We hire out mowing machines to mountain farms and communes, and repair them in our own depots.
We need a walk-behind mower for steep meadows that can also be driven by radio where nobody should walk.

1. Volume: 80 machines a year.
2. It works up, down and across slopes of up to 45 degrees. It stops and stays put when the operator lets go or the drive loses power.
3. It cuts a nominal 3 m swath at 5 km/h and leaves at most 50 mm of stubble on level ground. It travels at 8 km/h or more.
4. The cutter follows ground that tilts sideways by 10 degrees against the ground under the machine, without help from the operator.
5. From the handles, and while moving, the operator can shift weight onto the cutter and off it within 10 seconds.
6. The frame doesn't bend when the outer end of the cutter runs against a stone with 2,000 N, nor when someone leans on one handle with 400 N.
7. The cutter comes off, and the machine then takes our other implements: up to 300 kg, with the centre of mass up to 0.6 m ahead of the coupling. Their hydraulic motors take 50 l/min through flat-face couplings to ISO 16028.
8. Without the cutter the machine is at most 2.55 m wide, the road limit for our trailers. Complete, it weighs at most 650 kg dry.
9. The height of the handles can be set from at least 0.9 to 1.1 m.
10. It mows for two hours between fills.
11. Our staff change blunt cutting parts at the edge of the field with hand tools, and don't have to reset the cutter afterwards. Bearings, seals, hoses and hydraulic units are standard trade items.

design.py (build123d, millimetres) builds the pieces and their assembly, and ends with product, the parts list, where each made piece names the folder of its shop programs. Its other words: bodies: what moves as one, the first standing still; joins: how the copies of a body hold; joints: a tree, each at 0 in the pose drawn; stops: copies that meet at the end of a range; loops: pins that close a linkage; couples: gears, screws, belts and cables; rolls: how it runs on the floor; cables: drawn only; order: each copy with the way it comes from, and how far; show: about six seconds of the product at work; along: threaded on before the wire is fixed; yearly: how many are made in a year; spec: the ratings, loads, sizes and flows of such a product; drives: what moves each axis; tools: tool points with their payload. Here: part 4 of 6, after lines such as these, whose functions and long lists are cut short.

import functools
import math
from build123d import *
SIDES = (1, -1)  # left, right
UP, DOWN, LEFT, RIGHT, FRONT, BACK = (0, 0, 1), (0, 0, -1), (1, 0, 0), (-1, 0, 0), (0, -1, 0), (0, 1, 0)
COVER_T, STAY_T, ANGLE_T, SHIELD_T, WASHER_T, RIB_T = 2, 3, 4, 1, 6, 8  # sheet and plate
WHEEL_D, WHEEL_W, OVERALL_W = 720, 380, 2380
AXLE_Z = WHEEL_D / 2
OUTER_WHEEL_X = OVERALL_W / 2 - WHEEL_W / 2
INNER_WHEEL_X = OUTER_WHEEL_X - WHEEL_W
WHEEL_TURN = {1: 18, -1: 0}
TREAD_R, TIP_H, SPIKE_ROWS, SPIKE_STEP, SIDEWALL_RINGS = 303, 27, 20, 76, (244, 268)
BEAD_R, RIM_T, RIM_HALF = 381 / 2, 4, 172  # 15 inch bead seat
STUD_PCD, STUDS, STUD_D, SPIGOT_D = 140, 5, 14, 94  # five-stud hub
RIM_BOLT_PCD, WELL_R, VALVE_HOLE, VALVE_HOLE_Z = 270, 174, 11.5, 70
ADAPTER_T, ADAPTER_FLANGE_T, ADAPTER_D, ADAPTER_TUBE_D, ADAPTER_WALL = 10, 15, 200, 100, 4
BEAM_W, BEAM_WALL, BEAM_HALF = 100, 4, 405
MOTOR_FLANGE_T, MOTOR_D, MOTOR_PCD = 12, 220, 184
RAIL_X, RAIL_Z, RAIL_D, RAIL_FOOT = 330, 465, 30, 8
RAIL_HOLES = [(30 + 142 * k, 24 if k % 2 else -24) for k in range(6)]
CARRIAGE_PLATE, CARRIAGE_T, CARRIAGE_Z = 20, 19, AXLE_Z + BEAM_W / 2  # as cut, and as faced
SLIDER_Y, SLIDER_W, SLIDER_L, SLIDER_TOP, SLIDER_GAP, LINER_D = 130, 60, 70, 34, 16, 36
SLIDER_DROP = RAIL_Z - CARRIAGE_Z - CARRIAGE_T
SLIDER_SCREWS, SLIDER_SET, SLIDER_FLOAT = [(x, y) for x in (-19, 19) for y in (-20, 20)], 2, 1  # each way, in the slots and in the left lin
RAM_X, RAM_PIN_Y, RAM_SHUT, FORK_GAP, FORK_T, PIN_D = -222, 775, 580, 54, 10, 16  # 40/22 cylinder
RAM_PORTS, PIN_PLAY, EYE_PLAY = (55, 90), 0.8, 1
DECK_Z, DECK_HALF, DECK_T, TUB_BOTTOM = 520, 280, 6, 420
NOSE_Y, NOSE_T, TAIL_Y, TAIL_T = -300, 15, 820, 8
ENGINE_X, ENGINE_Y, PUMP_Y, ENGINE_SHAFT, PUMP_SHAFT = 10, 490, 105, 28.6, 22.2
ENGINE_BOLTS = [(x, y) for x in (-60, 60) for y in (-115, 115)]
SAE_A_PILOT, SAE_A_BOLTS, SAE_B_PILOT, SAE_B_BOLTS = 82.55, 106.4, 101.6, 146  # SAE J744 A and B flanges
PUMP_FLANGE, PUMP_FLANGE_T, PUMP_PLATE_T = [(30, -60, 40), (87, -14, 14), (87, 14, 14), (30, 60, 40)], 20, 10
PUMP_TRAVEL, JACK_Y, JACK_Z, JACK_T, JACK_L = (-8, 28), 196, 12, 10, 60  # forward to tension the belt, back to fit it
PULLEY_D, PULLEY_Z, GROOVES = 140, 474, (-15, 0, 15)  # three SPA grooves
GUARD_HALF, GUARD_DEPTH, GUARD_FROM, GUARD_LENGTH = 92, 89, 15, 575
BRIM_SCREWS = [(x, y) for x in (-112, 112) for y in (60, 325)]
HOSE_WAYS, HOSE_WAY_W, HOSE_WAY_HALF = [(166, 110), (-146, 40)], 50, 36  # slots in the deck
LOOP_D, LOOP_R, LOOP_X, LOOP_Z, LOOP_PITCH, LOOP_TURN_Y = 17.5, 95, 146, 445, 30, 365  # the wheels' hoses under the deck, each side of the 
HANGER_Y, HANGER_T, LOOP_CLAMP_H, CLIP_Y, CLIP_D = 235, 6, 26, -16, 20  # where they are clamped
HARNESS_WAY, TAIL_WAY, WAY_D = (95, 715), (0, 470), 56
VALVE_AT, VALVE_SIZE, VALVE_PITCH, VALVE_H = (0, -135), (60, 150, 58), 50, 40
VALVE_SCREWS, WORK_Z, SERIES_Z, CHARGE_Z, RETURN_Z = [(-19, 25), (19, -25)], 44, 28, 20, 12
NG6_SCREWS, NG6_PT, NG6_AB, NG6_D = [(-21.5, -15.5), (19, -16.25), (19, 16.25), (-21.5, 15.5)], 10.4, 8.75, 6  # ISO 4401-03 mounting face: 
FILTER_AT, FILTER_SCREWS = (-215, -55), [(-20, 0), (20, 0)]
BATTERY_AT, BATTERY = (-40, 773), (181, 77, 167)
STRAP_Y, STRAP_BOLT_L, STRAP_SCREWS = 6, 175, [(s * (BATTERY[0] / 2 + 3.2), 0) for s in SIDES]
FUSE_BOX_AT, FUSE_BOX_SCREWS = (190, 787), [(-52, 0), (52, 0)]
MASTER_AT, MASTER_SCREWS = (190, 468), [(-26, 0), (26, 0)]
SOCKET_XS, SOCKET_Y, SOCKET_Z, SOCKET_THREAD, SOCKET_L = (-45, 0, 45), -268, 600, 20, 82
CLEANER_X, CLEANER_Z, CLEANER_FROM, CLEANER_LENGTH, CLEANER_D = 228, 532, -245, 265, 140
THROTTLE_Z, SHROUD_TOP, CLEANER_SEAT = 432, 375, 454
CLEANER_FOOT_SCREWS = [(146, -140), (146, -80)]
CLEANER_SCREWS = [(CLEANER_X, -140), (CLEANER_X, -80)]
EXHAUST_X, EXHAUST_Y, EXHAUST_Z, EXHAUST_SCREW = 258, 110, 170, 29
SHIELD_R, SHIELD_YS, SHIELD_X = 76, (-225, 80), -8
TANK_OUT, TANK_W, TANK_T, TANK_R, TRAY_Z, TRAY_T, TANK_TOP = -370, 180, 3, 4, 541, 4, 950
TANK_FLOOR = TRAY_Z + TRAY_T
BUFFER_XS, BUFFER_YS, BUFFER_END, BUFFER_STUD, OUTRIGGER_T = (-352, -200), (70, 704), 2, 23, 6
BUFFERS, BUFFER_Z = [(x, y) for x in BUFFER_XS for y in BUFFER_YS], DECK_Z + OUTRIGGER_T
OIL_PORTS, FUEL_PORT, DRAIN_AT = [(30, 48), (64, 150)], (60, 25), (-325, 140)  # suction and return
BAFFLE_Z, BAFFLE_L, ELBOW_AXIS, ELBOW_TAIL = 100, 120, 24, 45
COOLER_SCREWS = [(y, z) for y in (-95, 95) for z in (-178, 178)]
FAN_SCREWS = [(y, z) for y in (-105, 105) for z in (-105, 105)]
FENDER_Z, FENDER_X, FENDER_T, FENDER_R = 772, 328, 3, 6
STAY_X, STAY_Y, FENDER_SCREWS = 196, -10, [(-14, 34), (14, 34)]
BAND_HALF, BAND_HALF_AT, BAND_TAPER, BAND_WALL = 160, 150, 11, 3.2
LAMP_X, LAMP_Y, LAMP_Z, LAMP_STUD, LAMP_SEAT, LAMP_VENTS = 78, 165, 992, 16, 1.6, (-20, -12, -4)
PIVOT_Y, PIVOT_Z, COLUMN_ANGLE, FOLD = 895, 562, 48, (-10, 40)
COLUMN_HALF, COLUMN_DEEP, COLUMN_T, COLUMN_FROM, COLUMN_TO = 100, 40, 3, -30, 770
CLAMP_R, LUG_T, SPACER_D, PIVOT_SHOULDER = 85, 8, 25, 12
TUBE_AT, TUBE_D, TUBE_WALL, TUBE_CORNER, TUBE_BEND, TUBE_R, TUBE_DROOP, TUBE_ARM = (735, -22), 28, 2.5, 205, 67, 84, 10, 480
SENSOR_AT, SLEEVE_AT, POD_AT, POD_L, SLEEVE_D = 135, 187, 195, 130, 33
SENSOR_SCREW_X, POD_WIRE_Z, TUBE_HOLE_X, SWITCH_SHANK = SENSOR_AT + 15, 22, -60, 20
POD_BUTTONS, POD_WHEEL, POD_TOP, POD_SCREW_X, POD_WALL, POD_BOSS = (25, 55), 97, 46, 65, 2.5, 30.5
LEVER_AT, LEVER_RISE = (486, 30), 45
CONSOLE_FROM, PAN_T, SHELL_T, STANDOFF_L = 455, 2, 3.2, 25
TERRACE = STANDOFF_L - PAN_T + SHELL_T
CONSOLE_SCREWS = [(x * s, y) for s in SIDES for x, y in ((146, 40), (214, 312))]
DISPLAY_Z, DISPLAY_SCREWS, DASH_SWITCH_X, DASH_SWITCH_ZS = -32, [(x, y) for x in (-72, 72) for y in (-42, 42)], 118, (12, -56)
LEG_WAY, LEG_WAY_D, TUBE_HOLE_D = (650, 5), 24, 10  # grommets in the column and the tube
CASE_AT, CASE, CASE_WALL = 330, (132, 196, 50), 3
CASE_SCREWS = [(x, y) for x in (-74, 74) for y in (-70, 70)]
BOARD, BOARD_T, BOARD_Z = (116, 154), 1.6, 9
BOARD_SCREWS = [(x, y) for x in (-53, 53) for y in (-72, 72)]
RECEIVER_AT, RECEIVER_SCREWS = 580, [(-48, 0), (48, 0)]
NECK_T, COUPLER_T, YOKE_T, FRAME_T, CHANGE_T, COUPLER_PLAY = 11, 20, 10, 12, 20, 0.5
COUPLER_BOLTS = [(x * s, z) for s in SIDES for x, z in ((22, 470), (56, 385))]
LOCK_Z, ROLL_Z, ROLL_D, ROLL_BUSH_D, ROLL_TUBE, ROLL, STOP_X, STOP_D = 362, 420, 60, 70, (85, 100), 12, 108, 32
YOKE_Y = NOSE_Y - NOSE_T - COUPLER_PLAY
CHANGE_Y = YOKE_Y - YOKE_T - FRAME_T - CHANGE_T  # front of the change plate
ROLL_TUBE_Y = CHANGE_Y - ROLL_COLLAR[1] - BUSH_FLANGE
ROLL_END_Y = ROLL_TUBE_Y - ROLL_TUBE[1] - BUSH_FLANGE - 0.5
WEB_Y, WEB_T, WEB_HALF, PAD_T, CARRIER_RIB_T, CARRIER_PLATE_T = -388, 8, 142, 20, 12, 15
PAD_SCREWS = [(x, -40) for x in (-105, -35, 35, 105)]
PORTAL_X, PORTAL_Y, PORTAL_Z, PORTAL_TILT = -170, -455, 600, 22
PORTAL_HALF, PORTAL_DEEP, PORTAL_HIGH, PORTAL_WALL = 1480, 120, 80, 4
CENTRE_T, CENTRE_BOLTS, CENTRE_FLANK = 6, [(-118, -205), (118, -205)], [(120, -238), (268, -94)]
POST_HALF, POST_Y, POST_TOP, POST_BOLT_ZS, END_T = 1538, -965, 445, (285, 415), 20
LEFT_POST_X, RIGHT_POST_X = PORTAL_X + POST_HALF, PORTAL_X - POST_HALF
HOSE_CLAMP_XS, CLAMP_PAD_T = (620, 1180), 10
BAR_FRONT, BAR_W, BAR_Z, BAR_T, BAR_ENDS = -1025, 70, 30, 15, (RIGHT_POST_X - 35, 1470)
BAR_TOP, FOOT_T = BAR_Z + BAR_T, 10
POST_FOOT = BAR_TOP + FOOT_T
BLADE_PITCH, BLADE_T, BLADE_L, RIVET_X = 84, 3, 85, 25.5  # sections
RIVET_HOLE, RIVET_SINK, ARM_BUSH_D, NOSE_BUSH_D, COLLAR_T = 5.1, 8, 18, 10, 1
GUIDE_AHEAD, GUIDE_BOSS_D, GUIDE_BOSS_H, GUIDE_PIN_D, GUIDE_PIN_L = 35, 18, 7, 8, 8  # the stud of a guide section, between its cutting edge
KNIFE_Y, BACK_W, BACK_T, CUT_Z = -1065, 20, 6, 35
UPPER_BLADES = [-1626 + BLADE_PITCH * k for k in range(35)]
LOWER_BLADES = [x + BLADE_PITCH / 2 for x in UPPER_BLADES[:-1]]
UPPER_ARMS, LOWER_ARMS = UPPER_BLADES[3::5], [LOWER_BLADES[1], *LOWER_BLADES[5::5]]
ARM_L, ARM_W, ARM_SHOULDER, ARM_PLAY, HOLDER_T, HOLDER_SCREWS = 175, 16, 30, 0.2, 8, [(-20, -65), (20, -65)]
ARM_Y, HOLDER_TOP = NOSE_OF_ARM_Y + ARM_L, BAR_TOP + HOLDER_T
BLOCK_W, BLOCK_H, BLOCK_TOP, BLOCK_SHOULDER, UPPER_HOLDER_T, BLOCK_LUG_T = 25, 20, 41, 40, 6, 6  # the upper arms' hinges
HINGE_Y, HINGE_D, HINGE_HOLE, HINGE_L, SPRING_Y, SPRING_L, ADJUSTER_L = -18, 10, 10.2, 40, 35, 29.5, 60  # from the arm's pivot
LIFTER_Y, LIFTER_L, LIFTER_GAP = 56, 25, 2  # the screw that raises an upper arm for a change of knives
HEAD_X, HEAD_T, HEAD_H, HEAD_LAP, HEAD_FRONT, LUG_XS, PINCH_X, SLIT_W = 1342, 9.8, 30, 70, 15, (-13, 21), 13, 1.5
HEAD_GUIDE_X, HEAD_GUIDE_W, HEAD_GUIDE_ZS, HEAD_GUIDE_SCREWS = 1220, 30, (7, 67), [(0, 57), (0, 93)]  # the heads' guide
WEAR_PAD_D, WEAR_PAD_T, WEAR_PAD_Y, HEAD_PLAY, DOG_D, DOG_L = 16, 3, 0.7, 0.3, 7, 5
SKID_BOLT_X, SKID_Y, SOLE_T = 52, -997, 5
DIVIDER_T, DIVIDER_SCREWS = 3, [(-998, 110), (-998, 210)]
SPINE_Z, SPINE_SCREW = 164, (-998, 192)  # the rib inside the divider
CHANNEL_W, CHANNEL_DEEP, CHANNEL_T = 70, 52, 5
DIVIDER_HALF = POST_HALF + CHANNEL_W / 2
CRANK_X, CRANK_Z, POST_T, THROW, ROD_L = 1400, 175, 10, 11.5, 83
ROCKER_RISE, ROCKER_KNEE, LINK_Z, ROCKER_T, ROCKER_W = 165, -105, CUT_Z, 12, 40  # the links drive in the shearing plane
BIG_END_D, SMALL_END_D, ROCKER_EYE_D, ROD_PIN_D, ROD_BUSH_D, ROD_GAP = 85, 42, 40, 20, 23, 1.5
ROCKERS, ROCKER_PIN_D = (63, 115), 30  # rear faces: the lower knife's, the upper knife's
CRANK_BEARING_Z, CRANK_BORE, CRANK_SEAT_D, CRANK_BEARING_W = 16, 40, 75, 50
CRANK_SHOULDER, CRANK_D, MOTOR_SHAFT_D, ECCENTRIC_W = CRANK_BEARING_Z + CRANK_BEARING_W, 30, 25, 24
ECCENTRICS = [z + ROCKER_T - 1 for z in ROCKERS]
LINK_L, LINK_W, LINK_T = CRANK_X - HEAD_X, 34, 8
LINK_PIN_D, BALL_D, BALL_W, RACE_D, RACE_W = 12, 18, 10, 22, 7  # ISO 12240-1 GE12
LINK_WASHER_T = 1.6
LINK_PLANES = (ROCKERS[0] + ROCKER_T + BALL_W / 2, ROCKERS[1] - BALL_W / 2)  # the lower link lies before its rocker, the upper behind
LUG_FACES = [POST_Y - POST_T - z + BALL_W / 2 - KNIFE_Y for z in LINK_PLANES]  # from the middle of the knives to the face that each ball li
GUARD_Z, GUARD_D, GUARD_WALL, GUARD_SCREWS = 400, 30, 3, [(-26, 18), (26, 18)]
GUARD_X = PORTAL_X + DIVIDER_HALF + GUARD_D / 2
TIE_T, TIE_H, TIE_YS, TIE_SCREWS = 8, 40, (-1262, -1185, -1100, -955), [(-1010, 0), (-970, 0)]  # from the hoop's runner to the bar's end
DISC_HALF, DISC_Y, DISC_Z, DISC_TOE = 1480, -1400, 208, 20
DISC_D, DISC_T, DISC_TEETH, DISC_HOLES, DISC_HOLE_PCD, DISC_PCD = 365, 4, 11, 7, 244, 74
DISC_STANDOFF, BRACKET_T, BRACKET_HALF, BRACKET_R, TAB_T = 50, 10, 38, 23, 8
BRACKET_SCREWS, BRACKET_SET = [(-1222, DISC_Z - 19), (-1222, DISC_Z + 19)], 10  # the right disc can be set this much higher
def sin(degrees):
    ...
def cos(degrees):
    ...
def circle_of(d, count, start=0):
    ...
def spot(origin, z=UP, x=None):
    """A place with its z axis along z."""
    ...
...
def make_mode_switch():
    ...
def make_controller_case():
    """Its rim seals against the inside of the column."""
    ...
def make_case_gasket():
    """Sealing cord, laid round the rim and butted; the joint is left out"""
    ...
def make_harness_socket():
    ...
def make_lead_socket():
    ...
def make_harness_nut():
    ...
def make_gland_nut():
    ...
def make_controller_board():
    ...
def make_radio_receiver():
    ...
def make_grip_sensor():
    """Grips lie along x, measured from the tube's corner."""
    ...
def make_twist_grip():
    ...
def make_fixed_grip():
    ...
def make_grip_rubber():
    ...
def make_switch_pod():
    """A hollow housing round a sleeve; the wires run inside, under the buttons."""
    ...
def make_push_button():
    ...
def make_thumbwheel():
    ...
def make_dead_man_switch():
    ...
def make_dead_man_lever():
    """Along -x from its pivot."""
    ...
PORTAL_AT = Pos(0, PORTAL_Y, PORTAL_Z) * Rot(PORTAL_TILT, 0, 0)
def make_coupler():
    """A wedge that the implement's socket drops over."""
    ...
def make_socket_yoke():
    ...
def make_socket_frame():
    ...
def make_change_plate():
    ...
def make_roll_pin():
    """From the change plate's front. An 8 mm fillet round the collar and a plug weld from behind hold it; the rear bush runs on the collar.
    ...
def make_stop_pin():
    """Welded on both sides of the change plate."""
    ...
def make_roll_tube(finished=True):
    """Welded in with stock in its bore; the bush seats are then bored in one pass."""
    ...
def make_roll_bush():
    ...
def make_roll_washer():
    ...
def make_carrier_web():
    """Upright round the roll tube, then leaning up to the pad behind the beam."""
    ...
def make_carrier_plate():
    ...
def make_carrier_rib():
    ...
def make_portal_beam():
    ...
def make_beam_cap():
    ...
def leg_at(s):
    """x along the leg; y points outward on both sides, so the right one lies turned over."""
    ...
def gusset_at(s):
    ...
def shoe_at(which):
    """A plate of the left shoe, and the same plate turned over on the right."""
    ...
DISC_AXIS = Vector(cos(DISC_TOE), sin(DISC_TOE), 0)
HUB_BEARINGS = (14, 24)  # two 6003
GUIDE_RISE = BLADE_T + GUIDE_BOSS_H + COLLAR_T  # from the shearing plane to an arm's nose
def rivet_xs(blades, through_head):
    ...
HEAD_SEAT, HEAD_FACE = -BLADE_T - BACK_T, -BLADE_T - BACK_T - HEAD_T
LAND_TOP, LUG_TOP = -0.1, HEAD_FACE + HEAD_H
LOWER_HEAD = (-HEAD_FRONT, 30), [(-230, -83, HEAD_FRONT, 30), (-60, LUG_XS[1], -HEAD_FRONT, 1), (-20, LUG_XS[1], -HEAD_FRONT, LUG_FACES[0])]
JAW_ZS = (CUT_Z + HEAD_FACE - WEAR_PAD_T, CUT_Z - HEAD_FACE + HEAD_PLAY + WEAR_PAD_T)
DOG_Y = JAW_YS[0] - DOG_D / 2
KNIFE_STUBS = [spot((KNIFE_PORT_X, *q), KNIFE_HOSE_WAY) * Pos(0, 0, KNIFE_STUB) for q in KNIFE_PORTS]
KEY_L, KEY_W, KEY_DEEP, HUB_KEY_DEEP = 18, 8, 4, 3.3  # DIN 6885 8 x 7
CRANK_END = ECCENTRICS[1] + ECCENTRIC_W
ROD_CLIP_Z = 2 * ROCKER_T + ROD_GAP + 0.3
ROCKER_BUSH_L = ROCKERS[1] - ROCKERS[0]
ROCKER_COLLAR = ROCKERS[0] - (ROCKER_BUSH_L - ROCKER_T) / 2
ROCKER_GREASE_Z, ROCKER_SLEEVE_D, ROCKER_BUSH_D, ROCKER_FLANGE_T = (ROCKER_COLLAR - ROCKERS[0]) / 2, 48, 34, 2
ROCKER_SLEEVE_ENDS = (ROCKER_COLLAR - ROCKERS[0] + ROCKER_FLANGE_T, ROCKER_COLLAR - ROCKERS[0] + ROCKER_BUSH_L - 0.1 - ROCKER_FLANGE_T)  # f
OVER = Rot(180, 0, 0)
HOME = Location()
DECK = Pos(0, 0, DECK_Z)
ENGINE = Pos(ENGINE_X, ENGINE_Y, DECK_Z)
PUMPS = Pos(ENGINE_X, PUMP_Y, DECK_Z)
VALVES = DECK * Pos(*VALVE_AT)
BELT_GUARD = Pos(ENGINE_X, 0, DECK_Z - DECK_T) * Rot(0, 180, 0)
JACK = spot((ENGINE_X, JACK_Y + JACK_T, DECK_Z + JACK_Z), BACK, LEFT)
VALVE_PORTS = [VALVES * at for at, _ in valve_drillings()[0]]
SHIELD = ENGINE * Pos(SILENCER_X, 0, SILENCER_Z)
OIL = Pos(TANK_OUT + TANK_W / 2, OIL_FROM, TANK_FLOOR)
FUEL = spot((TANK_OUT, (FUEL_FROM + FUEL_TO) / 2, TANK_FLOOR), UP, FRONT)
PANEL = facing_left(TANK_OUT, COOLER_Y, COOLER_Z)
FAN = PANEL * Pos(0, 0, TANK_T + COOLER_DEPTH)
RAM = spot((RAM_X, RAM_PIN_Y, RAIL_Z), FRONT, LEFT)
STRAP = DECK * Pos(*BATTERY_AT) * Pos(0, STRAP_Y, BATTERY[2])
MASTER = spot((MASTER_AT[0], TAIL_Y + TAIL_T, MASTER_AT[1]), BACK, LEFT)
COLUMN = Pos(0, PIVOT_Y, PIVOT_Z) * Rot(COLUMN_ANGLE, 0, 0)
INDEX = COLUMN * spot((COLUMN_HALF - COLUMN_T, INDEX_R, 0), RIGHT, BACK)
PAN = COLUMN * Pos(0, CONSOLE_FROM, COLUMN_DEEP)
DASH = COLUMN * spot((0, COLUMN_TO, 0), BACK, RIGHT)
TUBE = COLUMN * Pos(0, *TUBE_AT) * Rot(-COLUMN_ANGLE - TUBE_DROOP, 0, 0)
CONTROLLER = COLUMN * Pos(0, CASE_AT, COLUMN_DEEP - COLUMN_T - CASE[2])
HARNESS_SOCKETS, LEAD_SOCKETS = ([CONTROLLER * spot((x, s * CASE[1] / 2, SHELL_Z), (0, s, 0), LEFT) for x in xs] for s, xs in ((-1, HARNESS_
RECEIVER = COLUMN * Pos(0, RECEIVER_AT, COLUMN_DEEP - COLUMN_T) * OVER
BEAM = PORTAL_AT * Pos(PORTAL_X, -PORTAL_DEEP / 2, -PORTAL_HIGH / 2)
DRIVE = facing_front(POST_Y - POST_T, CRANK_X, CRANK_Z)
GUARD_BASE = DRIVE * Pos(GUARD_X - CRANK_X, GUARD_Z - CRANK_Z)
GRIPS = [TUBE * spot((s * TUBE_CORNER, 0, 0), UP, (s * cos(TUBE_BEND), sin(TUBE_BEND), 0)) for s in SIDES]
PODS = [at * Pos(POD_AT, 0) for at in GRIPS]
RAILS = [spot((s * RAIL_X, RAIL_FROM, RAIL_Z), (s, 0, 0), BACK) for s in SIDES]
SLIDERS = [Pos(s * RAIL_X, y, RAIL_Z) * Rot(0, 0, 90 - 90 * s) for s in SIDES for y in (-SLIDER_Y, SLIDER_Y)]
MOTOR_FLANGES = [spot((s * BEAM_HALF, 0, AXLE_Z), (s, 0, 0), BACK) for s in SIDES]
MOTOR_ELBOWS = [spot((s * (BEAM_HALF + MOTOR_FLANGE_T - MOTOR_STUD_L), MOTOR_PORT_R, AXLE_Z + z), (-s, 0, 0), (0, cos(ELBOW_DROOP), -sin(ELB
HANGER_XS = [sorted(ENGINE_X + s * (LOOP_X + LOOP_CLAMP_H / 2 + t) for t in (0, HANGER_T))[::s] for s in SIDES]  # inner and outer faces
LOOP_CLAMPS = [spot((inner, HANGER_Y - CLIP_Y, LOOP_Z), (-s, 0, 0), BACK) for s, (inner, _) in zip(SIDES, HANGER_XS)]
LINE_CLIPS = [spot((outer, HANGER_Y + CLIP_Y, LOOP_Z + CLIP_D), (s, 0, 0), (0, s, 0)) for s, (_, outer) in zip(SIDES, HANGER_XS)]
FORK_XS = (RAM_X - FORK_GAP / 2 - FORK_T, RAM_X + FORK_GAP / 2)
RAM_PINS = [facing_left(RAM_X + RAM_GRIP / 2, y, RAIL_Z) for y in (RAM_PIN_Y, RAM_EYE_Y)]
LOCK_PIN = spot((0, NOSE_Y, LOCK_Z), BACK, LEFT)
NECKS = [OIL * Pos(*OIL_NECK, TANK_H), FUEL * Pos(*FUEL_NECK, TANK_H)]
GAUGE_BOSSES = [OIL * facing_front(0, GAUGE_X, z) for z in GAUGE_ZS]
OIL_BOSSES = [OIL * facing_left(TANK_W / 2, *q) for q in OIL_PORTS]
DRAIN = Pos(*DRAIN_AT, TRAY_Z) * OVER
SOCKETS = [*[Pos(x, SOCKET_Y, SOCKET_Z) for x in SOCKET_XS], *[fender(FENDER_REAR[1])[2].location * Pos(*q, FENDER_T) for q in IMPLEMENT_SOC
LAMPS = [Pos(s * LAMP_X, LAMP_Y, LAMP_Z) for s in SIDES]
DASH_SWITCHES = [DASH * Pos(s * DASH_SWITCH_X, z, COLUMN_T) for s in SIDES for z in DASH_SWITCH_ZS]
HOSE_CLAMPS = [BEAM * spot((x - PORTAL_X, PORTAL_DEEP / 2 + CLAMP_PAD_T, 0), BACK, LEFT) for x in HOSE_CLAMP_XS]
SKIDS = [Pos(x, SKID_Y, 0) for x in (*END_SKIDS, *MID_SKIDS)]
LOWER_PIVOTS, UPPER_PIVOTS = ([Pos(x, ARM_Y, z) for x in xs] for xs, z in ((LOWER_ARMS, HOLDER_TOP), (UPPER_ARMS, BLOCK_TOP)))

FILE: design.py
GUIDES = [*[(at, ARM_SHOULDER) for at in LOWER_PIVOTS], *[(at, BLOCK_SHOULDER) for at in UPPER_PIVOTS]]
UPPER_HOLDERS = [Pos(x, ARM_Y, BAR_TOP) for x in UPPER_ARMS]
HINGES = [at * facing_left(0, HINGE_Y, -BLOCK_H / 2) for at in UPPER_PIVOTS]
HEAD = Pos(HEAD_X, KNIFE_Y, CUT_Z)
HEAD_GUIDE = Pos(HEAD_GUIDE_X, KNIFE_Y, 0)
THROWS = [DRIVE * Rot(0, 0, 90 * s) * Pos(THROW, 0, z) for s, z in zip(SIDES, ECCENTRICS)]
RODS = [DRIVE * Pos(0, s * THROW, z + ROCKER_T + ROD_GAP) * Rot(0, 0, s * math.degrees(math.asin(THROW / ROD_L))) for s, z in zip(SIDES, ROCKERS)]
LINKS = [DRIVE * Pos(0, LINK_Z - CRANK_Z, z) for z in LINK_PLANES]
LINK_EYES = [at * Pos(x, 0) for at in LINKS for x in (0, -LINK_L)]
LINK_PINS = [at * turn * Pos(0, 0, BALL_W / 2) for at, turn in zip(LINK_EYES, (HOME, HOME, OVER, HOME))]  # those of the heads draw out forward
DISC_CENTRES = [Pos(PORTAL_X + s * DISC_HALF, DISC_Y, DISC_Z) * Rot(0, 90 - 90 * s, 0) for s in SIDES]
DISCS = [at * spot(DISC_AXIS * (DISC_T / 2), DISC_AXIS, UP) * Rot(0, 0, -90) for at in DISC_CENTRES]


def on_knife(xs, lower=False):
    return [Pos(x, KNIFE_Y, CUT_Z) * Rot(0, 180 * lower, 0) for x in xs]


def wheel_at(s, x):
    return spot((s * x, 0, AXLE_Z), (s, 0, 0), (0, -cos(WHEEL_TURN[s]), sin(WHEEL_TURN[s])))


WHEELS = [at for s in SIDES for at in (wheel_at(s, INNER_WHEEL_X), wheel_at(s, OUTER_WHEEL_X) * Rot(0, 0, 36))]
TYRES = [at * Rot(0, 0, turn) for at, turn in zip(WHEELS, (360 / SPIKE_ROWS, 0) * 2)]
ADAPTERS = [wheel_at(s, INNER_WHEEL_X + RIM_T) for s in SIDES]
ADAPTER_L = WHEEL_W - 2 * RIM_T
RIM_HALVES = [at * side for at in WHEELS for side in (HOME, OVER)]
VALVE_HALVES = (1, 2, 5, 6)  # those that lie open on each twin wheel
GUIDE_SECTIONS = on_knife(LOWER_ARMS, True) + on_knife(UPPER_ARMS)


def on(places, points=((0, 0),), z=0, over=False):
    """The points on each of the places; over turns what stands there upside down."""
    return [at * Pos(x, y, z) * (OVER if over else HOME) for at in (places if isinstance(places, list) else [places]) for x, y in points]


AT = {
    "Chassis tub": [DECK],
    "Nose plate": [facing_front(NOSE_Y)],
    "Tail plate": [facing_front(TAIL_Y + TAIL_T)],
    "Column lug": [facing_left(x, PIVOT_Y, PIVOT_Z) for x in (COLUMN_HALF, -COLUMN_HALF - LUG_T)],
    "Ram lug": [facing_left(x, RAM_PIN_Y, RAIL_Z) for x in FORK_XS],
    "Hood stay": [Pos(s * STAY_X, STAY_Y, DECK_Z) for s in SIDES],
    "Socket bracket": [Pos(0, NOSE_Y, DECK_Z)],
    "Outrigger": on(DECK, [(0, y) for y in BUFFER_YS]),
    "Jack lug": [facing_front(JACK_Y + JACK_T, ENGINE_X, DECK_Z)],
    "Rail": RAILS,
    "Slider": SLIDERS,
    "Slider liner": SLIDERS[2:],
    "Floating liner": SLIDERS[:2],
    "Axle beam": [Pos(0, 0, AXLE_Z)],
    "Motor flange": MOTOR_FLANGES,
    "Carriage plate": [Pos(s * RAIL_X, 0, CARRIAGE_Z) for s in SIDES],
    "Ram arm": [facing_left(x, 0, AXLE_Z) for x in FORK_XS],
    "Ram barrel": [RAM],
    "Ram rod": [RAM],
    "Ram pin": RAM_PINS,
    "Wheel motor": on(MOTOR_FLANGES, z=MOTOR_FLANGE_T),
    "Motor elbow": MOTOR_ELBOWS,
    "Wheel hub": [wheel_at(s, BEAM_HALF + MOTOR_FLANGE_T) for s in SIDES],
    "Rim half": RIM_HALVES,
    "Tyre valve": [RIM_HALVES[k] * facing_left(WELL_R + RIM_T / 2, 0, VALVE_HOLE_Z) for k in VALVE_HALVES],
    "Tyre": TYRES,
    "Spike tip": [at * seat for at in TYRES for seat in spike_seats()],
    "Adapter foot": ADAPTERS,
    "Adapter tube": on(ADAPTERS, z=ADAPTER_T),
    "Adapter flange": on(ADAPTERS, z=ADAPTER_L - ADAPTER_FLANGE_T),
    "Adapter pilot": on(ADAPTERS, z=ADAPTER_L),
    "Wheel ring": on(WHEELS[1::2], z=RIM_T),
    "Engine": [ENGINE],
    "Engine shroud": [ENGINE],
    "Engine shaft": [ENGINE],
    "Cleaner bracket": [ENGINE],
    "Air cleaner": [ENGINE * Pos(CLEANER_X, CLEANER_FROM, CLEANER_Z)],
    "Intake hose": [ENGINE * Pos(CLEANER_X, CLEANER_FROM, CLEANER_Z)],
    "Silencer": [ENGINE],
    "Heat shield": [SHIELD],
    "Pump stack": [PUMPS],
    "Pump shaft": [PUMPS],
    "Pump plate": on(PUMPS, z=-DECK_T - PUMP_PLATE_T),
    "Engine pulley": [Pos(ENGINE_X, ENGINE_Y, PULLEY_Z)],
    "Engine bush": [Pos(ENGINE_X, ENGINE_Y, PULLEY_Z)],
    "Pump pulley": [Pos(ENGINE_X, PUMP_Y, PULLEY_Z)],
    "Pump bush": [Pos(ENGINE_X, PUMP_Y, PULLEY_Z)],
    "Belt": [Pos(ENGINE_X, PUMP_Y, PULLEY_Z)],
    "Belt guard": [BELT_GUARD],
    "Guard end": [BELT_GUARD * facing_front(y) for y in (GUARD_FROM - 0.5, GUARD_FROM + GUARD_LENGTH)],
    "Valve block": [VALVES],
    "Coupling valve": [VALVES * STATIONS[0]],
    "Slide valve": [VALVES * STATIONS[1]],
    "Brake valve": [VALVES * STATIONS[2]],
    "Hose fitting": VALVE_PORTS[:-1],
    "Port plug": VALVE_PORTS[-1:],
    "Oil filter": [DECK * Pos(*FILTER_AT)],
    "Battery": [DECK * Pos(*BATTERY_AT)],
    "Battery strap": [STRAP],
    "Strap bolt": on(STRAP, STRAP_SCREWS, COVER_T),
    "Fuse box": [DECK * Pos(*FUSE_BOX_AT)],
    "Master switch": [MASTER],
    "Deck grommet": [DECK * Pos(*HARNESS_WAY)],
    "Hose grommet": on(DECK, HOSE_WAYS),
    "Hose hanger": [facing_left(min(faces), HANGER_Y, LOOP_Z) for faces in HANGER_XS],
    "Loop clamp": LOOP_CLAMPS,
    "Line clip": LINE_CLIPS,
    "Tail grommet": [facing_front(TAIL_Y, *TAIL_WAY)],
    "Tank buffer": on(HOME, BUFFERS, BUFFER_Z),
    "Buffer end": [at for q in BUFFERS for at in (Pos(*q, BUFFER_Z), Pos(*q, TRAY_Z) * OVER)],
    "Tank tray": [Pos(0, 0, TRAY_Z)],
    "Oil tank shell": [OIL],
    "Oil tank back": [OIL],
    "Fuel tank shell": [FUEL],
    "Fuel tank back": [FUEL],
    "Cooler panel": [PANEL],
    "Tank baffle": on(OIL, z=BAFFLE_Z),
    "Tank boss": [*GAUGE_BOSSES, FUEL * spot((FUEL_PORT[0], TANK_W, FUEL_PORT[1]), BACK), DRAIN],
    "Oil boss": OIL_BOSSES,
    "Oil elbow": [at * Pos(0, 0, 6) * Rot(0, 0, turn) for at, turn in zip(OIL_BOSSES, (0, -90))],
    "Drain plug": on(DRAIN, z=6),
    "Filler neck": NECKS,
    "Filler cap": NECKS,
    "Level gauge": on(GAUGE_BOSSES[0], z=6),
    "Gauge bolt": on(GAUGE_BOSSES, z=24),
    "Oil cooler": on(PANEL, z=TANK_T),
    "Cooler head": on(PANEL, z=TANK_T),
    "Fan shroud": [FAN],
    "Fan impeller": [FAN],
    "Left fender": [HOME],
    "Right fender": [HOME],
    "Hood band": [BAND_AT],
    "Band nut": on(cheek_screws(), z=-BAND_WALL - 0.3),
    "Lamp washer": LAMPS,
    "Work lamp": on(LAMPS, z=LAMP_SEAT),
    "Lamp lens": on(LAMPS, z=LAMP_SEAT),
    "Coupling socket": SOCKETS,
    "Hose ferrule": [*on(SOCKETS[3:], z=SOCKET_L), *[DRIVE * Pos(0, 0, -POST_T) * at for at in KNIFE_STUBS]],
    "Bulkhead nut": [*on(SOCKETS[:3], z=-4, over=True), *on(SOCKETS[3:], z=-FENDER_T, over=True), *on(DASH_SWITCHES, z=-COLUMN_T, over=True)],
    "Column": [COLUMN],
    "Column spacer": [COLUMN * facing_left(0, y) for y in (0, CLAMP_R)],
    "Pivot screw": [COLUMN * spot((s * (COLUMN_HALF + PIVOT_SHOULDER), 0, 0), (s, 0, 0)) for s in SIDES],
    "Clamp lever": [COLUMN * spot((s * (COLUMN_HALF + LUG_T + WASHER[12][2]), CLAMP_R, 0), (s, 0, 0), BACK) for s in SIDES],
    "Index nut": [INDEX],
    "Index plunger": [INDEX],
    "Index pin": [INDEX],
    "Handlebar tube": [TUBE],
    "Leg grommet": [COLUMN * spot((s * COLUMN_HALF, *LEG_WAY), (s, 0, 0)) for s in SIDES],
    "Tube grommet": [TUBE * spot((TUBE_HOLE_X, -TUBE_D / 2, 0), BACK)],
    "Console pan": [PAN],
    "Console shell": on(PAN, z=PAN_T),
    "Dash plate": [DASH],
    "Display": [DASH * Pos(0, DISPLAY_Z, COLUMN_T)],
    "Stop button": DASH_SWITCHES[:1],
    "Pull cord switch": DASH_SWITCHES[1:2],
    "Start switch": DASH_SWITCHES[2:3],
    "Mode switch": DASH_SWITCHES[3:],
    "Controller case": [CONTROLLER],
    "Case gasket": on(CONTROLLER, z=CASE[2] - 1.6),
    "Controller board": on(CONTROLLER, z=BOARD_Z),
    "Harness socket": HARNESS_SOCKETS,
    "Harness nut": on(HARNESS_SOCKETS, z=-CASE_WALL, over=True),
    "Lead socket": LEAD_SOCKETS,
    "Gland nut": on(LEAD_SOCKETS, z=-CASE_WALL, over=True),
    "Radio receiver": [RECEIVER],
    "Fixed grip": GRIPS[:1],
    "Grip sensor": GRIPS[1:],
    "Twist grip": GRIPS[1:],
    "Grip rubber": GRIPS,
    "Switch pod": PODS,
    "Push button": on(PODS, [(x, 0) for x in POD_BUTTONS], POD_TOP),
    "Thumbwheel": on(PODS, [(POD_WHEEL, 0)], POD_TOP),
    "Dead man switch": GRIPS[1:],
    "Dead man lever": [GRIPS[1] * Pos(LEVER_AT[0], 0, LEVER_AT[1]) * Rot(0, LEVER_RISE, 0)],
    "Coupler": [facing_front(NOSE_Y - NOSE_T)],
    "Socket yoke": [facing_front(YOKE_Y)],
    "Socket frame": [facing_front(YOKE_Y - YOKE_T)],
    "Change plate": [facing_front(CHANGE_Y + CHANGE_T)],
    "Lock pin": [LOCK_PIN],
    "Roll pin": [facing_front(CHANGE_Y, 0, ROLL_Z)],
    "Stop pin": [facing_front(CHANGE_Y, s * STOP_X, ROLL_Z) for s in SIDES],
    "Roll washer": [facing_front(ROLL_END_Y, 0, ROLL_Z)],
    "Roll tube": [facing_front(ROLL_TUBE_Y, 0, ROLL_Z)],
    "Roll bush": [facing_front(ROLL_TUBE_Y, 0, ROLL_Z), facing_front(ROLL_TUBE_Y - ROLL_TUBE[1], 0, ROLL_Z) * OVER],
    "Carrier web": [HOME],
    "Carrier rib": [facing_left(x) for x in (ROLL_TUBE[0] / 2, -ROLL_TUBE[0] / 2 - CARRIER_RIB_T)],
    "Carrier plate": [PORTAL_AT * facing_front(CARRIER_PLATE_T - PORTAL_DEEP)],
    "Portal beam": [BEAM],
    "Beam cap": [BEAM * spot((s * PORTAL_HALF, 0, 0), (s, 0, 0), BACK) for s in SIDES],
    "Centre plate": [PORTAL_AT * facing_front(-PORTAL_DEEP)],
    "Carrier pad": [PORTAL_AT * facing_front(PAD_T)],
    "Portal leg": [leg_at(s) for s in SIDES],
    "Corner gusset": [gusset_at(s) for s in SIDES],
    "Outer cheek": shoe_at("outer"),
    "Inner cheek": shoe_at("inner"),
    "Shoe roof": shoe_at("roof"),
    "Shoe sole": shoe_at("sole"),
    "Leg end": [facing_front(POST_Y + END_T, x) for x in (LEFT_POST_X, RIGHT_POST_X)],
    "Clamp pad": on(HOSE_CLAMPS, z=-CLAMP_PAD_T),
    "Hose clamp": HOSE_CLAMPS,
    "Left post": on(DRIVE, z=-POST_T),
    "Post rib": [facing_left(CRANK_X - 76, POST_Y - POST_T)],
    "Left foot": on(SKIDS[0], z=BAR_TOP),
    "Right post": [Pos(RIGHT_POST_X, POST_Y, 0)],
    "Right foot": on(SKIDS[1], z=BAR_TOP),
    "Divider": [facing_left(PORTAL_X - DIVIDER_HALF - DIVIDER_T)],
    "Divider rib": [Pos(PORTAL_X - DIVIDER_HALF, 0, SPINE_Z)],
    "Divider pad": [facing_left(PORTAL_X - DIVIDER_HALF)],
    "Guard base": [GUARD_BASE],
    "Guard tube": [facing_left(GUARD_X)],
    "Guard tab": [facing_left(PORTAL_X + DIVIDER_HALF - TAB_T)],
    "Guard tie": [Pos(0, 0, BAR_Z + BAR_T / 2)],
    "Disc bracket": DISC_CENTRES,
    "Disc": DISCS,
    "Disc hub": DISCS,
    "Disc axle": DISCS,
    "Hub bearing inner": [at * Pos(0, 0, z) for at in DISCS for z in HUB_BEARINGS],
    "Hub bearing outer": [at * Pos(0, 0, z) for at in DISCS for z in HUB_BEARINGS],
    "Hub circlip": on(DISCS, z=HUB_BEARINGS[0] - 1.55),
    "Bar back": [Pos(0, BAR_FRONT + BAR_W / 2, BAR_Z)],
    "Skid sole": SKIDS,
    "Skid raiser": on(SKIDS, z=SOLE_T),
    "Head guide": [HEAD_GUIDE],
    "Wear pad": on(HEAD_GUIDE, [(0, WEAR_PAD_Y)], JAW_ZS[0], True) + on(HEAD_GUIDE, [(0, WEAR_PAD_Y)], JAW_ZS[1]),
    "Stop screw": on(HEAD_GUIDE, [(0, DOG_Y)], CUT_Z - HEAD_FACE + 0.5 - DOG_L),
    "Arm holder": on(LOWER_PIVOTS, z=-HOLDER_T),
    "Upper holder": UPPER_HOLDERS,
    "Holder lug": [at * Pos(0, 0, z) for at in HINGES for z in (BLOCK_W / 2 + ARM_PLAY, -BLOCK_W / 2 - ARM_PLAY - BLOCK_LUG_T)],
    "Arm block": UPPER_PIVOTS,
    "Lower arm": LOWER_PIVOTS,
    "Upper arm": UPPER_PIVOTS,
    "Arm bush": [at * end for at, shoulder in GUIDES for end in (Pos(0, 0, COLLAR_T), Pos(0, 0, shoulder - ARM_PLAY - COLLAR_T) * OVER)],
    "Nose bush": on(GUIDE_SECTIONS, [(0, -GUIDE_AHEAD)], GUIDE_RISE),
    "Arm screw": on(LOWER_PIVOTS, z=ARM_SHOULDER),
    "Block screw": on(UPPER_PIVOTS, z=BLOCK_SHOULDER),
    "Arm spring": on(UPPER_HOLDERS, [(0, SPRING_Y)], UPPER_HOLDER_T),
    "Spring screw": on(UPPER_HOLDERS, [(0, SPRING_Y)], UPPER_HOLDER_T + SPRING_L),
    "Lower back": [Pos(0, KNIFE_Y, CUT_Z - BLADE_T) * OVER],
    "Upper back": [Pos(0, KNIFE_Y, CUT_Z + BLADE_T)],
    "Knife section": on_knife([x for x in LOWER_BLADES if x not in LOWER_ARMS], True) + on_knife([x for x in UPPER_BLADES if x not in UPPER_ARMS]),
    "Guide section": GUIDE_SECTIONS,
    "Section rivet": [*on_knife(rivet_xs(LOWER_BLADES, False), True), *on_knife(rivet_xs(UPPER_BLADES, False))],
    "Head rivet": [*on_knife(rivet_xs(LOWER_BLADES, True), True), *on_knife(rivet_xs(UPPER_BLADES, True))],
    "Lower head": [HEAD],
    "Upper head": [HEAD * OVER],
    "Knife motor": on(DRIVE, z=-POST_T),
    "Knife motor shaft": on(DRIVE, z=-POST_T),
    "Crank housing": [DRIVE],
    "Crankshaft": [DRIVE],
    "Crank bearing inner": on(DRIVE, z=CRANK_BEARING_Z),
    "Crank bearing outer": on(DRIVE, z=CRANK_BEARING_Z),
    "Inner spacer": on(DRIVE, z=CRANK_SHOULDER),
    "Crank circlip": on(DRIVE, z=CRANK_SHOULDER + 0.05),
    "Crank spacer": on(DRIVE, z=ECCENTRICS[0] + ECCENTRIC_W),
    "Crank key": [DRIVE * spot((0, s * (CRANK_D / 2 - KEY_DEEP), z + ECCENTRIC_W / 2), (0, s, 0), UP) for s, z in zip(SIDES, ECCENTRICS)],
    "Eccentric": THROWS,
    "Rod bearing inner": on(THROWS, z=2),
    "Rod bearing outer": on(THROWS, z=2),
    "End washer": [DRIVE * Pos(0, 0, CRANK_END), DRIVE * Pos(0, ROCKER_RISE, ROCKER_COLLAR + 2 * ROCKER_BUSH_L)],
    "Con rod": RODS,
    "Rod bush": on(RODS, [(-ROD_L, 0)]),
    "Rod pin": on(RODS, [(-ROD_L, 0)], -ROD_GAP - ROCKER_T),
    "Rod circlip": on(RODS, [(-ROD_L, 0)], ROD_CLIP_Z + 0.05 - ROD_GAP - ROCKER_T),
    "Rocker pin": [DRIVE * Pos(0, ROCKER_RISE)],
    "Rocker": [DRIVE * Pos(0, 0, z) for z in ROCKERS],
    "Rocker sleeve": [DRIVE * Pos(0, ROCKER_RISE, z) for z in ROCKERS],
    "Rocker bush": [DRIVE * Pos(0, ROCKER_RISE, z + end) * turn for z in ROCKERS for end, turn in zip(ROCKER_SLEEVE_ENDS, (HOME, OVER))],
    "Knife link": LINKS,
    "Link ball": LINK_EYES,
    "Link race": LINK_EYES,
    "Link pin": LINK_PINS,
    "Link washer": on(LINK_PINS[::2], z=-BALL_W - ROCKER_T, over=True),
    "Grease nipple": [*[at * spot((-17, 0, shoulder / 2), RIGHT) for at, shoulder in GUIDES], *[at * spot((-ROD_L - SMALL_END_D / 2, 0, ROCKER_T / 2), RIGHT) for at in RODS],
                      *[DRIVE * spot((-ROCKER_SLEEVE_D / 2, ROCKER_RISE, z + ROCKER_GREASE_Z), RIGHT) for z in ROCKERS],
                      spot((0, ROLL_TUBE_Y - ROLL_TUBE[1] / 2, ROLL_Z - ROLL_TUBE[0] / 2), DOWN)],
}

FASTENERS = {  # those without a lock nut are set with medium threadlocker
    "Rail screw": ("ISO7380 M8x25", on(RAILS, RAIL_HOLES, DECK_HALF + RAIL_FOOT - RAIL_X)),
    "Rail nut": ("ISO7040 M8", on(RAILS, RAIL_HOLES, DECK_HALF - DECK_T - RAIL_X, True)),

    "Slider washer": ("ISO7089 M10", on(SLIDERS, SLIDER_SCREWS, -SLIDER_DROP - CARRIAGE_T, True)),
    "Slider screw": ("ISO4762 M10x35", on(SLIDERS, SLIDER_SCREWS, -SLIDER_DROP - CARRIAGE_T - WASHER[10][2], True)),
    "Liner screw": ("ISO7380 M6x18", on(SLIDERS, z=SLIDER_TOP)),
    "Pin clip": ("DIN6799 12", on(RAM_PINS, z=-RAM_GRIP - PIN_PLAY - 1.33) + on(LOCK_PIN, z=-LOCK_GRIP - PIN_PLAY - 1.33)),
    "Motor bolt": ("ISO4017 M16x30", on(MOTOR_FLANGES, circle_of(MOTOR_PCD, 4, 45), 0, True)),
    "Rim bolt": ("ISO4017 M8x20", on(WHEELS, circle_of(RIM_BOLT_PCD, STUDS, 36), -RIM_T, True)),
    "Rim nut": ("ISO7040 M8", on(WHEELS, circle_of(RIM_BOLT_PCD, STUDS, 36), RIM_T)),
    "Wheel nut": ("ISO4032 M14", on(ADAPTERS, circle_of(STUD_PCD, STUDS), ADAPTER_T)),
    "Wheel bolt": ("ISO4017 M14x30", on(AT["Wheel ring"], circle_of(STUD_PCD, STUDS), WASHER_T)),
    "Engine bolt": ("ISO4017 M10x25", on(ENGINE, ENGINE_BOLTS, -DECK_T, True)),
    "Pump washer": ("ISO7089 M12", on(PUMPS, circle_of(SAE_B_BOLTS, 2), PUMP_FLANGE_T)),
    "Pump bolt": ("ISO4762 M12x40", on(PUMPS, circle_of(SAE_B_BOLTS, 2), PUMP_FLANGE_T + WASHER[12][2])),
    "Jack screw": (f"ISO4017 M10x{JACK_L}", on(JACK, z=PUMP_Y + PUMP_FLANGE[-1][1] + JACK_L - JACK_Y - JACK_T)),
    "Jack nut": ("ISO4032 M10", [JACK]),
    "Valve screw": ("ISO4762 M5x50", on([VALVES * at for at in STATIONS], NG6_SCREWS, VALVE_H)),
    "Belt guard screw": ("ISO7380 M6x8", on(DECK * Pos(ENGINE_X, 0), BRIM_SCREWS, -DECK_T - 2, True)),
    "Loop clamp screw": ("ISO7380 M6x30", on(LOOP_CLAMPS, z=LOOP_CLAMP_H)),
    "Line clip screw": ("ISO7380 M6x8", on(LINE_CLIPS, z=2)),
    "Deck screw": ("ISO4762 M8x16", on(VALVES, VALVE_SCREWS, -DECK_T, True) + on(DECK * Pos(*FILTER_AT), FILTER_SCREWS, -DECK_T, True)),
    "Cleaner screw": ("ISO4762 M8x16", on(ENGINE, CLEANER_SCREWS, CLEANER_SEAT - 4, True) + on(ENGINE, CLEANER_FOOT_SCREWS, SHROUD_TOP + 4)),
    "Exhaust screw": ("ISO4762 M8x20", on(ENGINE * facing_left(EXHAUST_X + 6), [(s * EXHAUST_Y + k * EXHAUST_SCREW, EXHAUST_Z) for s in SIDES for k in SIDES])),
    "Shield screw": ("ISO7380 M6x10", on(SHIELD, [(SHIELD_X, y) for y in SHIELD_YS], SHIELD_R + 1) + on(SHIELD * facing_left(0), [(y, -20) for y in SHIELD_YS], SHIELD_R + 1)),
    "Fuse box screw": ("ISO7380 M6x10", on(AT["Fuse box"], FUSE_BOX_SCREWS, 4)),
    "Master switch screw": ("ISO7380 M5x12", on(MASTER, MASTER_SCREWS, 5)),
    "Buffer nut": ("ISO7040 M8", on(DECK, BUFFERS[:2], 0, True) + on(DECK, BUFFERS[2:], -DECK_T, True) + on(HOME, BUFFERS, TANK_FLOOR)),
    "Cooler screw": ("ISO7380 M6x16", on(PANEL, COOLER_SCREWS, 0, True)),
    "Fan screw": ("ISO7380 M6x16", on(FAN, FAN_SCREWS, 4)),
    "Fender screw": ("ISO7380 M6x10", [Pos(s * fender_foot_screw().X, fender_foot_screw().Y, DECK_Z + FENDER_T) for s in SIDES]),
    "Stay screw": ("ISO7380 M6x16", on(AT["Hood stay"], FENDER_SCREWS, FENDER_Z - DECK_Z)),
    "Stay nut": ("ISO7040 M6", on(AT["Hood stay"], FENDER_SCREWS, FENDER_Z - DECK_Z - FENDER_T - STAY_T, True)),
    "Cheek screw": ("ISO7380 M5x12", on(cheek_screws(), z=FENDER_T)),
    "Lamp nut": ("ISO7040 M8", on(LAMPS, z=-BAND_WALL, over=True)),
    "Clamp washer": ("ISO7089 M12", on(AT["Clamp lever"], z=-WASHER[12][2])),
    "Pivot washer": ("ISO7089 M16", on(AT["Pivot screw"], z=-WASHER[16][2])),
    "Console standoff": (f"STANDOFF M5x{STANDOFF_L}", on(PAN, CONSOLE_SCREWS)),
    "Console screw": ("ISO7380 M5x12", on(PAN, CONSOLE_SCREWS, PAN_T + TERRACE)),
    "Display screw": ("ISO7380 M5x16", on(AT["Display"], DISPLAY_SCREWS, 5)),
    "Display nut": ("ISO7040 M5", on(AT["Display"], DISPLAY_SCREWS, -COLUMN_T, True)),
    "Case screw": ("ISO7380 M5x16", on(CONTROLLER, CASE_SCREWS, CASE[2] + COLUMN_T)),
    "Case nut": ("ISO7040 M5", on(CONTROLLER, CASE_SCREWS, CASE[2] - 6, True)),
    "Board insert": ("INSERT M3x4", on(CONTROLLER, BOARD_SCREWS, BOARD_Z)),
    "Board screw": ("ISO4762 M3x6", on(CONTROLLER, BOARD_SCREWS, BOARD_Z + BOARD_T)),
    "Receiver screw": ("ISO7380 M5x20", on(RECEIVER, RECEIVER_SCREWS, -COLUMN_T - PAN_T, True)),
    "Receiver nut": ("ISO7040 M5", on(RECEIVER, RECEIVER_SCREWS, 5.5)),
    "Pod insert": ("INSERT M6x8", on(PODS, [(POD_SCREW_X, 0)], -POD_BOSS, True)),
    "Pod screw": ("ISO7380 M6x16", on(PODS, [(POD_SCREW_X, 0)], -POD_BOSS, True)),
    "Grip screw": ("ISO4026 M6x6", on(GRIPS[1], [(SENSOR_SCREW_X, 0)], TUBE_D / 2 + 6) + on(GRIPS[1], [(LEVER_AT[0], 0)], -SLEEVE_D / 2 - 6, True)),
    "Coupler bolt": ("ISO4017 M12x30", on(AT["Nose plate"], COUPLER_BOLTS, 0, True)),
    "Roll bolt": ("ISO4017 M16x30", on(AT["Roll washer"], z=WASHER_T)),
    "Pad bolt": ("ISO4017 M12x25", on(AT["Carrier pad"], PAD_SCREWS, -WEB_T, True)),
    "Centre bolt": ("ISO4017 M14x20", on(AT["Centre plate"], CENTRE_BOLTS, CENTRE_T)),
    "Hose clamp screw": ("ISO4762 M6x45", on(HOSE_CLAMPS, z=36)),
    "Post bolt": ("ISO4762 M12x25", [facing_front(POST_Y - t, x, z) for x, t in ((LEFT_POST_X, POST_T), (RIGHT_POST_X, CHANNEL_T)) for z in POST_BOLT_ZS]),
    "Foot bolt": ("ISO4762 M12x45", on(SKIDS[:2], [(s * SKID_BOLT_X, 0) for s in SIDES], POST_FOOT)),
    "Skid bolt": ("ISO4017 M12x35", on(SKIDS[2:], [(s * SKID_BOLT_X, 0) for s in SIDES], BAR_TOP)),
    "Holder screw": ("ISO7380 M8x20", on(LOWER_PIVOTS, HOLDER_SCREWS) + on(UPPER_HOLDERS, HOLDER_SCREWS, UPPER_HOLDER_T)),
    "Head guide screw": ("ISO4762 M10x35", on(HEAD_GUIDE, HEAD_GUIDE_SCREWS, HEAD_GUIDE_ZS[1])),
    "Stop nut": ("ISO4035 M10", on(HEAD_GUIDE, [(0, DOG_Y)], HEAD_GUIDE_ZS[1])),
    "Lifting screw": (f"ISO4017 M8x{LIFTER_L}", on(UPPER_PIVOTS, [(0, LIFTER_Y)], LIFTER_GAP + LIFTER_L)),
    "Lifting nut": ("ISO4032 M8", on(UPPER_HOLDERS, [(0, LIFTER_Y)], UPPER_HOLDER_T)),
    "Arm nut": ("ISO4035 M12", on(LOWER_PIVOTS, z=-HOLDER_T, over=True)),
    "Block pin": (f"ISO2338 {HINGE_D}x{HINGE_L}", on(HINGES, z=-HINGE_L / 2)),
    "Knife motor bolt": ("ISO4762 M12x45", on(DRIVE, circle_of(SAE_A_BOLTS, 2, 90), -POST_T - 14, True)),
    "End screw": ("ISO4762 M10x20", on(AT["End washer"], z=WASHER_T)),
    "Link screw": ("ISO4762 M6x16", on(AT["Link washer"], z=LINK_WASHER_T)),
    "Pinch screw": (f"ISO4017 M6x{HEAD_H}", on(HEAD, [(PINCH_X, (LUG_FACES[0] + LOWER_HEAD[0][1]) / 2)], LUG_TOP) + on(HEAD, [(PINCH_X, (LUG_FACES[1] - 1) / 2)], -HEAD_FACE)),
    "Guard screw": ("ISO4762 M8x16", on(GUARD_BASE, GUARD_SCREWS, RIB_T)),
    "Tie screw": ("ISO4017 M8x25", on(facing_left(BAR_ENDS[1], 0, BAR_Z + BAR_T / 2), TIE_SCREWS, TIE_T)),
    "Divider screw": ("ISO7380 M8x20", on(AT["Divider"], DIVIDER_SCREWS, 0, True)),
    "Divider nut": ("ISO7040 M8", on(AT["Divider"], DIVIDER_SCREWS, DIVIDER_T + CHANNEL_T)),
    "Rib screw": ("ISO7380 M8x20", [facing_left(RIGHT_POST_X + CHANNEL_W / 2 + ANGLE_T, *SPINE_SCREW)]),
    "Rib nut": ("ISO7040 M8", [facing_left(RIGHT_POST_X + CHANNEL_W / 2 - CHANNEL_T, *SPINE_SCREW) * OVER]),
    "Bracket screw": ("ISO7380 M10x35", on(AT["Guard tab"], BRACKET_SCREWS, TAB_T) + on(AT["Divider"], BRACKET_SCREWS, 0, True)),
    "Bracket nut": ("ISO7040 M10", on(AT["Guard tab"], BRACKET_SCREWS, -BRACKET_T, True) + on(AT["Divider pad"], BRACKET_SCREWS, TAB_T + BRACKET_T)),
    "Disc screw": ("ISO4017 M8x12", on(DISCS, circle_of(DISC_PCD, 3, 90), -DISC_T, True)),
    "Disc washer": ("ISO7089 M10", on(DISCS, z=HUB_BEARINGS[0] - 2)),
    "Disc bolt": ("ISO4762 M10x65", on(DISCS, z=HUB_BEARINGS[0] - 2, over=True)),
    "Disc nut": ("ISO7040 M10", on(DISCS, z=DISC_STANDOFF + BRACKET_T)),
}
PLACES = AT | {name: places for name, (_, places) in FASTENERS.items()}


def placed(piece, name):
    return [at * piece for at in PLACES[name]]


def fastener(name):
    return placed(standard(FASTENERS[name][0]), name)


if __name__ == "__main__":
    assembly = Compound(children=[
        *placed(make_chassis_tub(), "Chassis tub"),  # Chassis tub
        *placed(make_nose_plate(), "Nose plate"),  # Nose plate
        *placed(make_tail_plate(), "Tail plate"),  # Tail plate
        *placed(make_column_lug(), "Column lug"),  # Column lug
        *placed(make_ram_lug(), "Ram lug"),  # Ram lug
        *placed(make_hood_stay(), "Hood stay"),  # Hood stay
        *placed(make_socket_bracket(), "Socket bracket"),  # Socket bracket
        *placed(make_outrigger(), "Outrigger"),  # Outrigger
        *placed(make_jack_lug(), "Jack lug"),  # Jack lug
        *placed(make_rail(), "Rail"),  # Rail
        *placed(make_slider(), "Slider"),  # Slider
        *placed(make_slider_liner(), "Slider liner"),  # Slider liner
        *placed(make_floating_liner(), "Floating liner"),  # Floating liner
        *placed(make_axle_beam(), "Axle beam"),  # Axle beam
        *placed(make_motor_flange(), "Motor flange"),  # Motor flange
        *placed(make_carriage_plate(), "Carriage plate"),  # Carriage plate
        *placed(make_ram_arm(), "Ram arm"),  # Ram arm
        *placed(make_ram_barrel(), "Ram barrel"),  # Ram barrel
        *placed(make_ram_rod(), "Ram rod"),  # Ram rod
        *placed(make_ram_pin(), "Ram pin"),  # Ram pin
        *placed(make_wheel_motor(), "Wheel motor"),  # Wheel motor
        *placed(make_motor_elbow(), "Motor elbow"),  # Motor elbow
        *placed(make_wheel_hub(), "Wheel hub"),  # Wheel hub
        *placed(make_rim_half(), "Rim half"),  # Rim half
        *placed(make_tyre_valve(), "Tyre valve"),  # Tyre valve
        *placed(make_tyre(), "Tyre"),  # Tyre
        *placed(make_spike_tip(), "Spike tip"),  # Spike tip
        *placed(make_adapter_foot(), "Adapter foot"),  # Adapter foot
        *placed(make_adapter_tube(), "Adapter tube"),  # Adapter tube
        *placed(make_adapter_flange(), "Adapter flange"),  # Adapter flange
        *placed(make_adapter_pilot(), "Adapter pilot"),  # Adapter pilot
        *placed(make_wheel_ring(), "Wheel ring"),  # Wheel ring
        *placed(make_engine(), "Engine"),  # Engine
        *placed(make_engine_shroud(), "Engine shroud"),  # Engine shroud
        *placed(make_engine_shaft(), "Engine shaft"),  # Engine shaft
        *placed(make_cleaner_bracket(), "Cleaner bracket"),  # Cleaner bracket
        *placed(make_air_cleaner(), "Air cleaner"),  # Air cleaner
        *placed(make_intake_hose(), "Intake hose"),  # Intake hose
        *placed(make_silencer(), "Silencer"),  # Silencer
        *placed(make_heat_shield(), "Heat shield"),  # Heat shield
        *placed(make_pump_stack(), "Pump stack"),  # Pump stack
        *placed(make_pump_shaft(), "Pump shaft"),  # Pump shaft
        *placed(make_pump_plate(), "Pump plate"),  # Pump plate
        *placed(make_engine_pulley(), "Engine pulley"),  # Engine pulley
        *placed(make_engine_bush(), "Engine bush"),  # Engine bush
        *placed(make_pump_pulley(), "Pump pulley"),  # Pump pulley
        *placed(make_pump_bush(), "Pump bush"),  # Pump bush
        *placed(make_belt(), "Belt"),  # Belt
        *placed(make_belt_guard(), "Belt guard"),  # Belt guard
        *placed(make_guard_end(), "Guard end"),  # Guard end
        *placed(make_valve_block(), "Valve block"),  # Valve block
        *placed(make_coupling_valve(), "Coupling valve"),  # Coupling valve
        *placed(make_slide_valve(), "Slide valve"),  # Slide valve
        *placed(make_brake_valve(), "Brake valve"),  # Brake valve
        *placed(make_hose_fitting(), "Hose fitting"),  # Hose fitting
        *placed(make_port_plug(), "Port plug"),  # Port plug
        *placed(make_oil_filter(), "Oil filter"),  # Oil filter
        *placed(make_battery(), "Battery"),  # Battery
        *placed(make_battery_strap(), "Battery strap"),  # Battery strap
        *placed(make_strap_bolt(), "Strap bolt"),  # Strap bolt
        *placed(make_fuse_box(), "Fuse box"),  # Fuse box
        *placed(make_master_switch(), "Master switch"),  # Master switch
        *placed(make_deck_grommet(), "Deck grommet"),  # Deck grommet
        *placed(make_hose_grommet(), "Hose grommet"),  # Hose grommet
        *placed(make_hose_hanger(), "Hose hanger"),  # Hose hanger
        *placed(make_loop_clamp(), "Loop clamp"),  # Loop clamp
        *placed(make_line_clip(), "Line clip"),  # Line clip
        *placed(make_tail_grommet(), "Tail grommet"),  # Tail grommet
        *placed(make_tank_buffer(), "Tank buffer"),  # Tank buffer
        *placed(make_buffer_end(), "Buffer end"),  # Buffer end
        *placed(make_tank_tray(), "Tank tray"),  # Tank tray
        *placed(make_oil_tank_shell(), "Oil tank shell"),  # Oil tank shell
        *placed(make_oil_tank_back(), "Oil tank back"),  # Oil tank back
        *placed(make_fuel_tank_shell(), "Fuel tank shell"),  # Fuel tank shell
        *placed(make_fuel_tank_back(), "Fuel tank back"),  # Fuel tank back
        *placed(make_cooler_panel(), "Cooler panel"),  # Cooler panel
        *placed(make_tank_baffle(), "Tank baffle"),  # Tank baffle
        *placed(make_tank_boss(), "Tank boss"),  # Tank boss
        *placed(make_oil_boss(), "Oil boss"),  # Oil boss
        *placed(make_oil_elbow(), "Oil elbow"),  # Oil elbow
        *placed(make_drain_plug(), "Drain plug"),  # Drain plug
        *placed(make_filler_neck(), "Filler neck"),  # Filler neck
        *placed(make_filler_cap(), "Filler cap"),  # Filler cap
        *placed(make_level_gauge(), "Level gauge"),  # Level gauge
        *placed(make_gauge_bolt(), "Gauge bolt"),  # Gauge bolt
        *placed(make_oil_cooler(), "Oil cooler"),  # Oil cooler
        *placed(make_cooler_head(), "Cooler head"),  # Cooler head
        *placed(make_fan_shroud(), "Fan shroud"),  # Fan shroud
        *placed(make_fan_impeller(), "Fan impeller"),  # Fan impeller
        *placed(make_left_fender(), "Left fender"),  # Left fender
        *placed(make_right_fender(), "Right fender"),  # Right fender
        *placed(make_hood_band(), "Hood band"),  # Hood band
        *placed(make_band_nut(), "Band nut"),  # Band nut
        *placed(make_lamp_washer(), "Lamp washer"),  # Lamp washer
        *placed(make_work_lamp(), "Work lamp"),  # Work lamp
        *placed(make_lamp_lens(), "Lamp lens"),  # Lamp lens
        *placed(make_coupling_socket(), "Coupling socket"),  # Coupling socket
        *placed(make_hose_ferrule(), "Hose ferrule"),  # Hose ferrule
        *placed(make_bulkhead_nut(), "Bulkhead nut"),  # Bulkhead nut
        *placed(make_column(), "Column"),  # Column
        *placed(make_column_spacer(), "Column spacer"),  # Column spacer
        *placed(make_pivot_screw(), "Pivot screw"),  # Pivot screw
        *placed(make_clamp_lever(), "Clamp lever"),  # Clamp lever
        *placed(make_index_nut(), "Index nut"),  # Index nut
        *placed(make_index_plunger(), "Index plunger"),  # Index plunger
        *placed(make_index_pin(), "Index pin"),  # Index pin
        *placed(make_handlebar_tube(), "Handlebar tube"),  # Handlebar tube
        *placed(make_leg_grommet(), "Leg grommet"),  # Leg grommet
        *placed(make_tube_grommet(), "Tube grommet"),  # Tube grommet
        *placed(make_console_pan(), "Console pan"),  # Console pan
        *placed(make_console_shell(), "Console shell"),  # Console shell
        *placed(make_dash_plate(), "Dash plate"),  # Dash plate
        *placed(make_display(), "Display"),  # Display
        *placed(make_stop_button(), "Stop button"),  # Stop button
        *placed(make_pull_cord_switch(), "Pull cord switch"),  # Pull cord switch
        *placed(make_start_switch(), "Start switch"),  # Start switch
        *placed(make_mode_switch(), "Mode switch"),  # Mode switch
        *placed(make_controller_case(), "Controller case"),  # Controller case
        *placed(make_case_gasket(), "Case gasket"),  # Case gasket
        *placed(make_controller_board(), "Controller board"),  # Controller board
        *placed(make_harness_socket(), "Harness socket"),  # Harness socket
        *placed(make_harness_nut(), "Harness nut"),  # Harness nut
        *placed(make_lead_socket(), "Lead socket"),  # Lead socket
        *placed(make_gland_nut(), "Gland nut"),  # Gland nut
        *placed(make_radio_receiver(), "Radio receiver"),  # Radio receiver
        *placed(make_fixed_grip(), "Fixed grip"),  # Fixed grip
        *placed(make_grip_sensor(), "Grip sensor"),  # Grip sensor
        *placed(make_twist_grip(), "Twist grip"),  # Twist grip
        *placed(make_grip_rubber(), "Grip rubber"),  # Grip rubber
        *placed(make_switch_pod(), "Switch pod"),  # Switch pod
        *placed(make_push_button(), "Push button"),  # Push button
        *placed(make_thumbwheel(), "Thumbwheel"),  # Thumbwheel
        *placed(make_dead_man_switch(), "Dead man switch"),  # Dead man switch
        *placed(make_dead_man_lever(), "Dead man lever"),  # Dead man lever
        *placed(make_coupler(), "Coupler"),  # Coupler
        *placed(make_socket_yoke(), "Socket yoke"),  # Socket yoke
        *placed(make_socket_frame(), "Socket frame"),  # Socket frame
        *placed(make_change_plate(), "Change plate"),  # Change plate
        *placed(make_lock_pin(), "Lock pin"),  # Lock pin
        *placed(make_roll_pin(), "Roll pin"),  # Roll pin
        *placed(make_stop_pin(), "Stop pin"),  # Stop pin
        *placed(make_roll_washer(), "Roll washer"),  # Roll washer
        *placed(make_roll_tube(), "Roll tube"),  # Roll tube
        *placed(make_roll_bush(), "Roll bush"),  # Roll bush
        *placed(make_carrier_web(), "Carrier web"),  # Carrier web
        *placed(make_carrier_rib(), "Carrier rib"),  # Carrier rib
        *placed(make_carrier_plate(), "Carrier plate"),  # Carrier plate
        *placed(make_portal_beam(), "Portal beam"),  # Portal beam
        *placed(make_beam_cap(), "Beam cap"),  # Beam cap
